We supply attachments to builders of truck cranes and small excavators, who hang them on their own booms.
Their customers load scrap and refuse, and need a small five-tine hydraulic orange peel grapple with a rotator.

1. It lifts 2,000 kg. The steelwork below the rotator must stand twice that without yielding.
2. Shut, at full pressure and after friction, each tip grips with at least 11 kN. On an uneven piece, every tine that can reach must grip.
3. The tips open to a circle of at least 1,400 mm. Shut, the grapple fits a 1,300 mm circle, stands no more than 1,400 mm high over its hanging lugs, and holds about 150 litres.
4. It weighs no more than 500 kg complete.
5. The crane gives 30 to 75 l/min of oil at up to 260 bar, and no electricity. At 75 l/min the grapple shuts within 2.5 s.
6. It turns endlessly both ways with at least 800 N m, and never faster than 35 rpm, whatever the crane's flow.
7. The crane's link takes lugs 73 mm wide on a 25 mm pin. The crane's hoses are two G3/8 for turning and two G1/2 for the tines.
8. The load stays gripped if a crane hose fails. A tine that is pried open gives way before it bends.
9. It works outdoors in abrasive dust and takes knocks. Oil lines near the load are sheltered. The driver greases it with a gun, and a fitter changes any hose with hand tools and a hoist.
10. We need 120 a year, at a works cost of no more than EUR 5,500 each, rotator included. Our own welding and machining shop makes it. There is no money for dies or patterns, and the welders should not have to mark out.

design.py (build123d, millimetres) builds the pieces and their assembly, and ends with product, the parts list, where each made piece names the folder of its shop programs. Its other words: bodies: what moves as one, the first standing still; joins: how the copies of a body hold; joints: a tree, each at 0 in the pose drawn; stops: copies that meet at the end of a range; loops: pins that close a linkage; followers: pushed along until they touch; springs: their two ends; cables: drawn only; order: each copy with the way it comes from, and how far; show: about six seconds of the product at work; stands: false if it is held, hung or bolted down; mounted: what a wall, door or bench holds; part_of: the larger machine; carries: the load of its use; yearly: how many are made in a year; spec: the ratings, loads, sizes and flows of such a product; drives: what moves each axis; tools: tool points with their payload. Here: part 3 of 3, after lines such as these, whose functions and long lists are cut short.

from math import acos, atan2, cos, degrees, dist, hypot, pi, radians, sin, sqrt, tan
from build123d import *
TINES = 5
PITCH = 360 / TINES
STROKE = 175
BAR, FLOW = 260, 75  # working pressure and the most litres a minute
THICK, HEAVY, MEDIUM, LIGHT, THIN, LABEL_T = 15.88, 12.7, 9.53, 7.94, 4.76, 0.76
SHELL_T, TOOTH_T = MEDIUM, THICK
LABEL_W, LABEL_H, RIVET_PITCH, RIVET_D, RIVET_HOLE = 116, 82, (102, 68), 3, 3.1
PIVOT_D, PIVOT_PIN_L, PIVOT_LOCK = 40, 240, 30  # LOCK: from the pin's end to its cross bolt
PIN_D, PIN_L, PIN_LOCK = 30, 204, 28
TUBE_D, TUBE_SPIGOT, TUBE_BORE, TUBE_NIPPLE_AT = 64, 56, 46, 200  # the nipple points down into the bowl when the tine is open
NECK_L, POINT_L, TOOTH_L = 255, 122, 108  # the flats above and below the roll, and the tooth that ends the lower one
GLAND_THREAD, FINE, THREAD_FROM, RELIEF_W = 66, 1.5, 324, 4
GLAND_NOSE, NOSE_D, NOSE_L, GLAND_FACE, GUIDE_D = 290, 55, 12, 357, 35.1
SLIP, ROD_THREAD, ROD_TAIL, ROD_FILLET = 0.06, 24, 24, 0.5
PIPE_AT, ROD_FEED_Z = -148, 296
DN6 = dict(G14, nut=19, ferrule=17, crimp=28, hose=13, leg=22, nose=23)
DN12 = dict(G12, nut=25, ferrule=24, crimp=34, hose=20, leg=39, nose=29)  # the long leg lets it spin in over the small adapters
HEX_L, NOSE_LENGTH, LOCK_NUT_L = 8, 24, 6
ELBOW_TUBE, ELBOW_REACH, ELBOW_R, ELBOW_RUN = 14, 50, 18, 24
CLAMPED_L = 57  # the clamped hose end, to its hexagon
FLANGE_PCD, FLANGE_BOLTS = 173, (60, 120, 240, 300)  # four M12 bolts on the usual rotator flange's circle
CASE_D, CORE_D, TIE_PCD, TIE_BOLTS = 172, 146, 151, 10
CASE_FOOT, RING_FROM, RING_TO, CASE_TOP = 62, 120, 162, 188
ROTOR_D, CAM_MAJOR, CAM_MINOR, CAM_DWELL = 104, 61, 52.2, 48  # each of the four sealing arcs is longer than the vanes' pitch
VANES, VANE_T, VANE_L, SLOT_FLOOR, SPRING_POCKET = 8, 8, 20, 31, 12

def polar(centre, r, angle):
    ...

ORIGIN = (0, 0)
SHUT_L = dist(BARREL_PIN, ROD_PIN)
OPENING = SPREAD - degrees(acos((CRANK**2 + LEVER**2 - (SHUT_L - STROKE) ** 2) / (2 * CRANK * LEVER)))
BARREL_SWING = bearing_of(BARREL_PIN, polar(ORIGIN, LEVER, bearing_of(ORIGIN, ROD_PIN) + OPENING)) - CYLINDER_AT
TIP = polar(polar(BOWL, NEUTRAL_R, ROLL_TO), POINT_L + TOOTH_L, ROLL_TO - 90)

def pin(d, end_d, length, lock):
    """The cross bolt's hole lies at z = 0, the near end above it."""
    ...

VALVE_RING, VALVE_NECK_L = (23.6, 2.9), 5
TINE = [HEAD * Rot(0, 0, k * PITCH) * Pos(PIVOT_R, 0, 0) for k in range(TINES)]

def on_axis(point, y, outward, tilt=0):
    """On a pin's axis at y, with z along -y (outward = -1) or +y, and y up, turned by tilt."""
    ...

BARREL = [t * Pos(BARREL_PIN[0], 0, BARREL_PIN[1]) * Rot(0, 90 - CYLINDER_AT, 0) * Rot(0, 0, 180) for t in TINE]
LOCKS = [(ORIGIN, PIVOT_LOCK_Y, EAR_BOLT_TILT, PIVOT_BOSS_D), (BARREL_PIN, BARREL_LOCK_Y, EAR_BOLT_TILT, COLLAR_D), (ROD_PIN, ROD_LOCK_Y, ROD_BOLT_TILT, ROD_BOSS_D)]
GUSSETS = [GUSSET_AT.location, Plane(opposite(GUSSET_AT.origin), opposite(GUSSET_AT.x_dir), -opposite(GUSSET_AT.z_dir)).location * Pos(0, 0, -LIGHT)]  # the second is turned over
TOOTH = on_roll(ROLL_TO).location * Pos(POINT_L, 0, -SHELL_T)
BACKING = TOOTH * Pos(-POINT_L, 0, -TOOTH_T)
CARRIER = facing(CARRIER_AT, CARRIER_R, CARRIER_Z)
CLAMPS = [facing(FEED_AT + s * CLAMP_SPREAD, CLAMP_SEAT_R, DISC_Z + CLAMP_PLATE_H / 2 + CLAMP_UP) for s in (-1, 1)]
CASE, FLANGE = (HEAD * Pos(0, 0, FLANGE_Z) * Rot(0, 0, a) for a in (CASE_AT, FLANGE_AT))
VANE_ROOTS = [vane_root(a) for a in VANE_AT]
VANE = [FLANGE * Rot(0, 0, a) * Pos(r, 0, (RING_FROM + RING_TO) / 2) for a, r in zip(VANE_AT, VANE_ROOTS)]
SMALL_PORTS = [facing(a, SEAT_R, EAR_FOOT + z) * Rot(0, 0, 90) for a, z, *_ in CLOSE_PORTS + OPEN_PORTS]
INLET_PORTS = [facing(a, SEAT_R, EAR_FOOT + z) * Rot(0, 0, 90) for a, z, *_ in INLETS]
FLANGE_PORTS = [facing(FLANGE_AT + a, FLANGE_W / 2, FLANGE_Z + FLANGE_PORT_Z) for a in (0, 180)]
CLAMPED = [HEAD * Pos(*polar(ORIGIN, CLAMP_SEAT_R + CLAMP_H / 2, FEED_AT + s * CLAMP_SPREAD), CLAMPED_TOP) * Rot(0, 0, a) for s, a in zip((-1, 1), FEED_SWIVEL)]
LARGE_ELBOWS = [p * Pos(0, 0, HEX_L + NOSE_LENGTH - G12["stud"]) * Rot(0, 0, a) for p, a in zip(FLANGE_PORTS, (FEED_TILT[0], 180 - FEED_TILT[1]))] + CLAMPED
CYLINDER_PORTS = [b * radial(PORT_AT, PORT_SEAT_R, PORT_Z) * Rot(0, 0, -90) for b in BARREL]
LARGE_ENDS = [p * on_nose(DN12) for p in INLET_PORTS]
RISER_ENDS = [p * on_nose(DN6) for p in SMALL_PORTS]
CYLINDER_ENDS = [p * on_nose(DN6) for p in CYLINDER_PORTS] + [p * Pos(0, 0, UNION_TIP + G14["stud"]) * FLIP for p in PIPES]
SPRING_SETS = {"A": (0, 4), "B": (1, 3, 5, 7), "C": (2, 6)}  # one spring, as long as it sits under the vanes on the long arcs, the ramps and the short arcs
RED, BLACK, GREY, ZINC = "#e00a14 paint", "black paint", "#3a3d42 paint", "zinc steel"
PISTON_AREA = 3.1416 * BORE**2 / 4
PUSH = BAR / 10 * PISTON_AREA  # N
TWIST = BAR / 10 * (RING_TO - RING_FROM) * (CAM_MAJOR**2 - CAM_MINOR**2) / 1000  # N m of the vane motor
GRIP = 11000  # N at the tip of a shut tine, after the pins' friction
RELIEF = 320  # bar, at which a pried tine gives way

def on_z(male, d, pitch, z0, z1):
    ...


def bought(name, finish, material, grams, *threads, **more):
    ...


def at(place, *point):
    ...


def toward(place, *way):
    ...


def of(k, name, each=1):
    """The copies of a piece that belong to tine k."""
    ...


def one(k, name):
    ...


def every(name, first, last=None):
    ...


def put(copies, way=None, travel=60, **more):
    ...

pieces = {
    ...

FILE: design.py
    **{name: {"bought": size, "material": "rubber NBR"} for name, size in (
        ("Gland O-ring", "ORING 57x3"), ("Seal expander", "ORING 52x3.5"), ("Rod O-ring", "ORING 21x2"), ("Valve O-ring", "ORING {}x{}".format(*VALVE_RING)))},
    # Flange and disc bolts carry the grapple: 114 N m gives them 47 to 59 kN, and their nuts' proof load is 88 kN. The other bolts are class 8.8.
    "Large nut": bought("full-height nylon-insert lock nut M12, class 10, ISO 7040", ZINC, "steel", 19, on_z(False, 12, 1.75, 0, 10.8)),
    "Piston nut": {"bought": f"ISO4032 M{ROD_THREAD}x{FINE}"},
    **{name: {"bought": size, "finish": ZINC} for name, size in (
        ("Barrel cross bolt", "ISO4017 M8x60"), ("Rod cross bolt", "ISO4017 M8x70"), ("Lock nut", "ISO7040 M8"),
        ("Distributor bolt", "ISO4017 M8x25"), ("Disc bolt", "ISO4017 M12x45 10.9"), ("Flange bolt", "ISO4017 M12x80 10.9"),
        ("Washer", "ISO7089 M12"), ("Clamp screw", "ISO4762 M6x35"), ("Rivet", f"RIVET {RIVET_D}x{THIN + LABEL_T:g}"))},
    "Pivot cross bolt": {"bought": "ISO4017 M8x80", "finish": RED},
}

UP, DOWN = [0, 0, 1], [0, 0, -1]
CASE_PARTS = ["Rotator head-1", "Rotator cam ring-1", "Rotator housing-1", *every("Rotator tie bolt", TIE_BOLTS), "Rotator guard screw-1", "Rotator eye bush-1", "Rotator load bearing-1",
              "Rotator upper thrust bearing-1", "Rotator lower bush-1", "Rotator upper bush-1", "Rotator dirt seal-1", "Rotator shaft seal-1", *every("Rotator swivel seal", 3), *every("Rotator O-ring", 2)]
VANE_SPRINGS = {k: one(i, f"Rotator vane spring {name}") for name, vanes in SPRING_SETS.items() for i, k in enumerate(vanes)}
OUTPUT_PARTS = ["Rotator shaft-1", "Rotator rotor-1", "Rotator ring nut-1", *VANE_SPRINGS.values()]
NIPPLES = every("Crane nipple", 2) + every("Long crane nipple", 2)
CAPS = every("Dust cap", 2)

bodies = {
    "rotator case": CASE_PARTS + NIPPLES + CAPS,
    "head": OUTPUT_PARTS + [c for name, n in (
        ("Adapter disc", 1), ("Disc doubler", 1), ("Flange bolt", 4), ("Disc bolt", 5), ("Washer", 13), ("Large nut", 9), ("Top plate", 1), ("Bottom plate", 1), ("Skid plate", 1),
        ("Ear", 10), ("Pivot lock boss", 5), ("Pivot boss", 5), ("Barrel lock boss", 5), ("Barrel boss", 5), ("Plate carrier", 1), ("Data plate", 1), ("Rivet", 4),
        ("Clamp plate", 2), ("Clamp half", 4), ("Clamp screw", 4), ("Clamped hose end", 2), ("Large adapter", 2), ("Large elbow", 4), ("Distributor", 1),
        ("Counterbalance valve", 1), ("Valve O-ring", 1), ("Distributor bolt", 5), ("Inlet adapter", 2), ("Large hose end", 2), ("Small adapter", 10), ("Small hose end", 10),
        ("Pivot pin", 5), ("Barrel pin", 5), ("Pivot cross bolt", 5), ("Barrel cross bolt", 5)) for c in every(name, n)],
}
joints = [{"name": "rotate", "type": "hinge", "on": "rotator case", "moves": "head", "at": at(FLANGE, 0, 0, RING_FROM), "axis": UP}]
# The crane's shut valve holds the vane motor.
drives = [{"joint": "rotate", "by": ["Rotator cam ring-1", "Rotator rotor-1"], "rated": 900, "peak": round(TWIST), "speed": 120}]
joins = [["Disc doubler-1", "Adapter disc-1", "weld"], ["Skid plate-1", "Bottom plate-1", "weld"], ["Plate carrier-1", "Ear-6", "weld"], ["Plate carrier-1", "Ear-7", "weld"],
         *[[c, "Top plate-1", "weld"] for c in every("Clamp plate", 2)],
         *[[f"Clamp half-{i + 1}", f"Clamped hose end-{i // 2 + 1}", "clamp"] for i in range(4)], *[[cap, nipple, "press"] for cap, nipple in zip(CAPS, NIPPLES[2:])],
         *[[f"Rotator {part}-1", f"Rotator {seat}-1", "press"] for part, seat in (("eye bush", "head"), ("upper bush", "head"), ("lower bush", "housing"), ("dirt seal", "housing"), ("load bearing", "housing"))]]
stops, loops, followers, springs, cables, tools = [], [], [], [], [], []
# Head and tines are tacked in fixtures, each pair of bosses on a mandrel, and bored in line when welded.
# Skid plate and doubler are lined up by drifts through their holes.
head_steps, tine_steps = [put("Bottom plate-1"), put("Skid plate-1", DOWN, 20)], []

for k, (vane_at, root) in enumerate(zip(VANE, VANE_ROOTS)):
    name = f"vane {k + 1}"
    bodies[name] = [one(k, "Rotator vane")]
    joints.append({"name": name, "type": "slide", "on": "head", "moves": name, "at": at(vane_at, 0, 0, 0), "axis": toward(vane_at, 1, 0, 0),
                   "range": [CAM_MINOR - VANE_L - root - 0.1, CAM_MAJOR - VANE_L - root]})
    followers.append({"joint": name, "between": [one(k, "Rotator vane"), "Rotator cam ring-1"], "toward": 1})
    springs.append({"copy": VANE_SPRINGS[k], "from": ["head", at(vane_at, SLOT_FLOOR - root, 0, 0)], "to": [name, at(vane_at, SPRING_POCKET, 0, 0)]})

for k, (t, b) in enumerate(zip(TINE, BARREL)):
    n = k + 1
    c = {name: one(k, name) for name in pieces}
    ears, gussets, pivot_bushes, base_bushes, eye_bushes = (of(k, name, 2) for name in ("Ear", "Gusset", "Pivot bush", "Base bush", "Eye bush"))
    sides, nipples, nuts, bands = [c["Tine side"], c["Right tine side"]], of(k, "Grease nipple", 3), of(k, "Lock nut", 3), of(k, "Wear band", 2)
    port_adapter, hose_ends = one(k + 2 * TINES, "Small adapter"), [one(k + i * TINES, "Small hose end") for i in (2, 3)]
    out, left, right = toward(t, 1, 0, 0), toward(t, 0, -1, 0), toward(t, 0, 1, 0)
    down_rod, up_rod, off_barrel = toward(b, 0, 0, 1), toward(b, 0, 0, -1), toward(b, 1, 0, 0)

    bodies["head"] += nuts[:2]
    bodies[f"tine {n}"] = [*sides, *gussets, *pivot_bushes, nipples[0], nuts[2], *[c[p] for p in (
        "Shell", "Tooth", "Tooth backing", "Back plate", "Closing strip", "Bulkhead", "Pivot tube", "Rod lock boss", "Rod boss", "Cylinder pin", "Rod cross bolt")]]
    bodies[f"barrel {n}"] = [*base_bushes, nipples[1], port_adapter, *hose_ends, *[c[p] for p in (
        "Cylinder base", "Barrel", "Pipe union", "Pipe", "Pipe boss", "Gland", "Gland O-ring", "Back-up ring", "Rod seal", "Wiper", "Nipple cap")]]
    bodies[f"rod {n}"] = [*eye_bushes, nipples[2], *bands, *[c[p] for p in (
        "Piston rod", "Piston", "Piston nut", "Seal expander", "Piston seal", "Rod O-ring", "Rod sleeve", "Nipple guard")]]

    joints += [{"name": f"tine {n}", "type": "hinge", "on": "head", "moves": f"tine {n}", "at": at(t, 0, 0, 0), "axis": left, "range": [0, round(OPENING, 2)]},
               {"name": f"barrel {n}", "type": "hinge", "on": "head", "moves": f"barrel {n}", "at": at(b, 0, 0, 0), "axis": left, "range": [0, round(BARREL_SWING, 2)]},
               {"name": f"cylinder {n}", "type": "slide", "on": f"barrel {n}", "moves": f"rod {n}", "at": at(b, 0, 0, GLAND_NOSE), "axis": down_rod, "range": [-STROKE, 0]}]
    loops.append({"between": [f"rod {n}", f"tine {n}"], "at": at(b, 0, 0, SHUT_L), "axis": left})
    stops += [{"joint": f"cylinder {n}", "at": 0, "between": [c["Piston"], c["Gland"]]}, {"joint": f"cylinder {n}", "at": -STROKE, "between": [c["Piston rod"], c["Cylinder base"]]}]
    drives.append({"joint": f"cylinder {n}", "by": [c["Barrel"], c["Piston rod"]], "rated": round(PUSH * 200 / BAR), "peak": round(PUSH), "speed": round(FLOW * 1e6 / 60 / TINES / PISTON_AREA)})
    tools.append({"on": c["Tooth"], "at": at(t * TOOTH, TOOTH_L / 2, 0, TOOTH_T), "payload_kg": 2000 / TINES})  # 2,000 kg on five tines

    # All welds are MAG fillets, but for the full-penetration welds of the barrel's base, the rod's end and the tooth.
    welds = [(e, p) for e in ears for p in ("Top plate-1", "Bottom plate-1")] + [(ears[1], of((k + 1) % TINES, "Ear", 2)[0])]
    welds += [(c["Pivot lock boss"], ears[0]), (c["Pivot boss"], ears[1]), (c["Barrel lock boss"], ears[0]), (c["Barrel boss"], ears[1])]
    welds += [(c[p], s) for s in sides for p in ("Shell", "Tooth backing", "Pivot tube", "Back plate", "Closing strip", "Bulkhead")]
    welds += [*zip(gussets, sides[::-1]), *[(g, c["Shell"]) for g in gussets], (c["Rod lock boss"], sides[0]), (c["Rod boss"], sides[1])]
    welds += [(c[p], c[q]) for p, q in (("Tooth", "Shell"), ("Tooth backing", "Shell"), ("Tooth backing", "Tooth"), ("Bulkhead", "Closing strip"),
                                        ("Cylinder base", "Barrel"), ("Pipe union", "Cylinder base"), ("Pipe boss", "Barrel"),
                                        ("Pipe", "Pipe boss"), ("Pipe", "Pipe union"), ("Piston rod", "Rod sleeve"), ("Nipple guard", "Rod sleeve"))]
    joins += [[*pair, "weld"] for pair in welds]
    joins += [[p, c[seat], "press"] for seat, bushes in (("Pivot tube", pivot_bushes), ("Cylinder base", base_bushes), ("Rod sleeve", eye_bushes)) for p in bushes]
    joins += [[c["Nipple cap"], nipples[1], "snap"], [c["Back-up ring"], c["Gland"], "snap"], [c["Gland O-ring"], c["Gland"], "press"]]

    head_steps += [
        {"group": f"left ear {n}", "steps": [put(ears[0]), put(c["Pivot lock boss"], left, 20), put(c["Barrel lock boss"], right, 50)]}, put(f"@left ear {n}", UP, 20),
        {"group": f"right ear {n}", "steps": [put(ears[1]), put(c["Pivot boss"], right, 20), put(c["Barrel boss"], left, 25)]}, put(f"@right ear {n}", UP, 20)]

    barrel_group = {"group": f"barrel {n}", "steps": [
        put(c["Barrel"]), put(c["Cylinder base"], up_rod, 20), put(c["Pipe boss"], toward(b, *polar(ORIGIN, 1, PIPE_AT), 0), 20), put(c["Pipe"], up_rod, 20),
        put(c["Pipe union"], up_rod, 30), put(base_bushes[0], left, 40), put(base_bushes[1], right, 40), put(nipples[1], off_barrel, 15), put(c["Nipple cap"], off_barrel, 15),
        put(port_adapter, toward(CYLINDER_PORTS[k], 0, 0, 1), 20)]}
    gland_group = {"group": f"gland {n}", "steps": [
        put(c["Gland"]), put(c["Rod seal"], down_rod, 40), put(c["Wiper"], down_rod, 20), put(c["Back-up ring"], up_rod, 30), put(c["Gland O-ring"], up_rod, 30)]}
    piston_group = {"group": f"piston {n}", "steps": [
        put(c["Piston"]), put(c["Seal expander"], up_rod, 30), put(c["Piston seal"], up_rod, 30), put(bands[0], up_rod, 20), put(bands[1], down_rod, 20)]}
    rod_group = {"group": f"rod {n}", "steps": [
        put(c["Rod sleeve"]), put(c["Piston rod"], up_rod, 20), put(c["Nipple guard"], off_barrel, 20), put(eye_bushes[0], left, 40), put(eye_bushes[1], right, 40),
        put(nipples[2], off_barrel, 25), gland_group, put(f"@gland {n}", up_rod, 140), put(c["Rod O-ring"], up_rod, 50), piston_group, put(f"@piston {n}", up_rod, 70),
        put(c["Piston nut"], up_rod, 30)]}
    cylinder_group = {"group": f"cylinder {n}", "steps": [barrel_group, put(f"@barrel {n}"), rod_group, put(f"@rod {n}", down_rod, 130)]}

    def locked(i, pin, bolt):
        """A pin goes in from the left, then its cross bolt and nut."""
        point, y, tilt, _ = LOCKS[i]
        return [put(pin, left, PIVOT_PIN_L if i == 0 else PIN_L), put(bolt, toward(t * on_axis(point, y, -1, tilt), 0, 1, 0), 85), put(nuts[i], toward(t * on_axis(point, y, -1, tilt), 0, -1, 0), 25)]

    tine_steps += [{"group": f"tine {n}", "steps": [
        put(sides[0]), *[put(c[p], right, 20) for p in ("Pivot tube", "Back plate", "Bulkhead", "Closing strip", "Right tine side")], put(c["Rod lock boss"], left, 20), put(c["Rod boss"], right, 20),
        put(c["Shell"], toward(t, -1, 0, 0), 300), put(c["Tooth backing"], toward(t * BACKING, 1, 0, 0), 130), put(c["Tooth"], toward(t * TOOTH, 1, 0, 0), 20),
        put(gussets[0], toward(t * GUSSETS[0], 0, 0, 1), 40), put(gussets[1], toward(t * GUSSETS[1], 0, 0, -1), 40),
        put(pivot_bushes[0], left, 50), put(pivot_bushes[1], right, 50), put(nipples[0], toward(t * on_axis(ORIGIN, 0, -1, TUBE_NIPPLE_AT), 1, 0, 0), 25),
        cylinder_group, put(f"@cylinder {n}", up_rod, 420), *locked(2, c["Cylinder pin"], c["Rod cross bolt"])]},
        put(f"@tine {n}", out, 300), *locked(0, c["Pivot pin"], c["Pivot cross bolt"]), *locked(1, c["Barrel pin"], c["Barrel cross bolt"]),
        *[put(end, path=[[16 * v for v in up_rod], toward(t, -110, 0, 0), [0, 0, 150]]) for end in hose_ends]]

# Oil, all from the crane, 30 to 75 l/min at up to 260 bar; its valve block and stop button work and cut every drive. There is nothing electric.
#   turn left, turn right: outer two nipples, whose orifices pass 7.5 l/min at most -> ducts in the rotator's head -> vane chambers (0.26 l a turn)
#   close: third nipple -> upper swivel groove -> shaft -> flange port -> DN12 hoses -> counterbalance valve -> lower gallery -> five DN6 hoses -> piston sides (2.7 l)
#   open: second nipple -> lower swivel groove -> shaft -> flange port -> DN12 hoses -> upper gallery and the valve's pilot -> five DN6 hoses -> pipes -> rod sides (1.9 l)
#   Opening at 75 l/min returns 108 l/min through the valve. It holds the grip, and above 320 bar (15.3 kN on a shut tip) it relieves the piston sides to the crane's port relief.
# Hoses are compact hose to ISO 18752: DN12 for 280 bar, least radius 90; DN6 for 350 bar, least radius 50. They come crimped to their ends, which are fitted here as loose pieces
# The inner hoses are done up on the distributor on the bench and go in with it; their swivel nuts at the cylinders follow, through each tine's bay.
# With five bolts and two feed hoses undone, the rotator lifts off on its disc and lays open the distributor, whose nuts all point up.
def mouth(place, point, way):
    """Where a hose leaves a ferrule, and which way it runs there."""
    return Vector(at(place, *point)), Vector(toward(place, *way))


def two_arcs(start, end, ratio=1):
    """Where two arcs meet that lead from start to end; the second's tangents are ratio times the first's."""
    (a, u), (b, v) = start, end
    along, bend = (b - a).dot(u + v * ratio), 2 * ratio * (1 - u.dot(v))
    reach = (b - a).length ** 2 / (along + sqrt(along**2 + bend * (b - a).length ** 2))
    first, second = a + u * reach, b - v * reach * ratio
    return first + (second - first) / (1 + ratio), (second - first).normalized()


def hose(size, *through, last="head"):
    on = ["head"] * (len(through) - 1) + [last]
    return {"d": size["hose"], "finish": "black rubber", "through": [[body, [round(v, 3) for v in p], [round(v, 5) for v in way]] for body, (p, way) in zip(on, through)]}


ELBOW_MOUTH, LARGE_MOUTH, SMALL_MOUTH = (ELBOW_RUN + DN12["crimp"], 0, ELBOW_REACH), (0, 0, DN12["nut"] + DN12["crimp"]), (0, 0, DN6["nut"] + DN6["crimp"])
FEED_ARCS = (1.1, 1.5)  # gives both arcs of each upper hose one radius, 93 or more
CYLINDER_ARCS = (2.7, 1.5)  # gives the piston side's and the rod side's hose the length at which it bends least over the stroke
for i in range(2):
    start, end = mouth(LARGE_ELBOWS[i], ELBOW_MOUTH, (1, 0, 0)), mouth(CLAMPED[i], ELBOW_MOUTH, (-1, 0, 0))
    cables.append(hose(DN12, start, two_arcs(start, end, FEED_ARCS[i]), end))
    start, end = mouth(CLAMPED[i], (0, 0, -HEX_L - CLAMPED_L), DOWN), mouth(LARGE_ENDS[i], LARGE_MOUTH, DOWN)
    cables.append(hose(DN12, start, two_arcs(start, end), end))
for i, (riser, port) in enumerate(zip(RISER_ENDS, CYLINDER_ENDS)):
    start, end = mouth(riser, SMALL_MOUTH, UP), mouth(port, SMALL_MOUTH, DOWN)
    cables.append(hose(DN6, start, two_arcs(start, end, CYLINDER_ARCS[i // TINES]), end, last=f"barrel {i % TINES + 1}"))

head_steps += [put("Plate carrier-1", UP, 170), put("Top plate-1", UP, 20), put(every("Clamp plate", 2), UP, 20),
               put("Data plate-1", toward(CARRIER, 0, 0, 1), 20), put(every("Rivet", 4), toward(CARRIER, 0, 0, 1), 20)]
distributor_steps = [put("Distributor-1"), {"group": "valve", "steps": [put("Counterbalance valve-1"), put("Valve O-ring-1", DOWN, 80)]}, put("@valve", UP, 80)]
distributor_steps += [put(adapter, toward(port, 0, 0, 1), 20) for port, adapter in zip(SMALL_PORTS + INLET_PORTS, every("Small adapter", 10) + every("Inlet adapter", 2))]
distributor_steps += [put(every("Small hose end", 10) + every("Large hose end", 2), UP, 20)]
rotator_steps = [put(CASE_PARTS + OUTPUT_PARTS + every("Rotator vane", VANES))]
rotator_steps += [put(NIPPLES, toward(CASE, 1, 0, 0), 20), *[put(one(i, "Large adapter"), toward(p, 0, 0, 1), 20) for i, p in enumerate(FLANGE_PORTS)]]
rotator_steps += [put(CAPS, toward(CASE, 1, 0, 0), 20), {"group": "disc", "steps": [put("Adapter disc-1"), put("Disc doubler-1", DOWN, 20)]}, put("@disc", DOWN, 20)]
for i, a in enumerate(FLANGE_BOLTS):
    way_in = toward(FLANGE, *polar(ORIGIN, 1, a), 0)
    rotator_steps += [put(one(i, "Washer"), way_in, 40), put(one(i, "Large nut"), way_in, 40), put(one(i + 9, "Washer"), DOWN, 20), put(one(i, "Flange bolt"), DOWN, 85)]
feed_steps = []
for i, clamp in enumerate(CLAMPS):
    away = toward(clamp, 0, 0, 1)
    feed_steps += [put(f"Clamp half-{2 * i + 1}", away, 20), put(one(i, "Clamped hose end"), away, 30), put(f"Clamp half-{2 * i + 2}", away, 30), put(of(i, "Clamp screw", 2), away, 45),
                   put(one(i, "Large elbow"), toward(FLANGE_PORTS[i], 0, 0, 1), 20), put(one(i + 2, "Large elbow"), UP, 20)]

OPEN = {f"cylinder {k + 1}": -STROKE for k in range(TINES)}
SHUT = {name: 0 for name in OPEN}

product = {
    "name": "Five-tine hydraulic orange peel grapple with rotator",
    "yearly": 120,
    "pieces": pieces, "bodies": bodies, "joins": joins, "joints": joints, "stops": stops, "loops": loops, "followers": followers, "springs": springs,
    "drives": drives, "tools": tools, "cables": cables,
    "order": [*head_steps, {"group": "distributor", "steps": distributor_steps}, put("@distributor", UP, 340), put(every("Distributor bolt", TINES), DOWN, 30), *tine_steps,
              {"group": "rotator", "steps": rotator_steps}, put("@rotator", UP, 40), put(every("Washer", 5, 9), UP, 20), put(every("Disc bolt", TINES), UP, 50),
              *[put(one(k + 4, "Large nut"), path=[[0, 0, -24], [*polar(ORIGIN, 200, (k + 0.5) * PITCH), 0]]) for k in range(TINES)], *feed_steps],
    "show": [{"move": OPEN, "seconds": 2}, {"move": {"rotate": 90}, "seconds": 0.8}, {"move": SHUT, "seconds": 2}, {"move": {"rotate": -108}, "seconds": 1.7}],
    "stands": False, "mounted": ["Rotator head-1"], "part_of": "truck crane",
    "carries": [{"on": every("Shell", TINES), "newtons": 19620}],
    "spec": {
        "grams": 450000,
        "size": [1100, 1150, 1250],
        "mates": [["Rotator shaft-1", f"PCD {FLANGE_PCD}"]],
        "work": [{"drive": "cylinder 1", "by": "fluid", "out": "tine 1", "travel": 65, "newtons": round(GRIP * hypot(*TIP)), "rated": round(PUSH)}],
        "loads": [{"in": "Barrel-1", "bar": RELIEF}, {"in": "Distributor-1", "bar": RELIEF},
                  {"on": "Tooth-1", "newtons": GRIP, "at": at(TINE[0] * TOOTH, TOOTH_L - 10, 0, TOOTH_T), "way": toward(TINE[0], -TIP[1] / hypot(*TIP), 0, TIP[0] / hypot(*TIP))}],
        "flows": [
            {"of": "hydraulic oil", "bar": BAR, "in": at(CYLINDER_ENDS[0], 0, 0, 30), "out": at(BARREL[0], 0, 0, 150), "bore": 5},
            {"of": "hydraulic oil", "bar": BAR, "in": at(CYLINDER_ENDS[TINES], 0, 0, 30), "out": at(BARREL[0], NOSE_D / 2 + 2, 0, ROD_FEED_Z), "bore": 3}],
    },
}
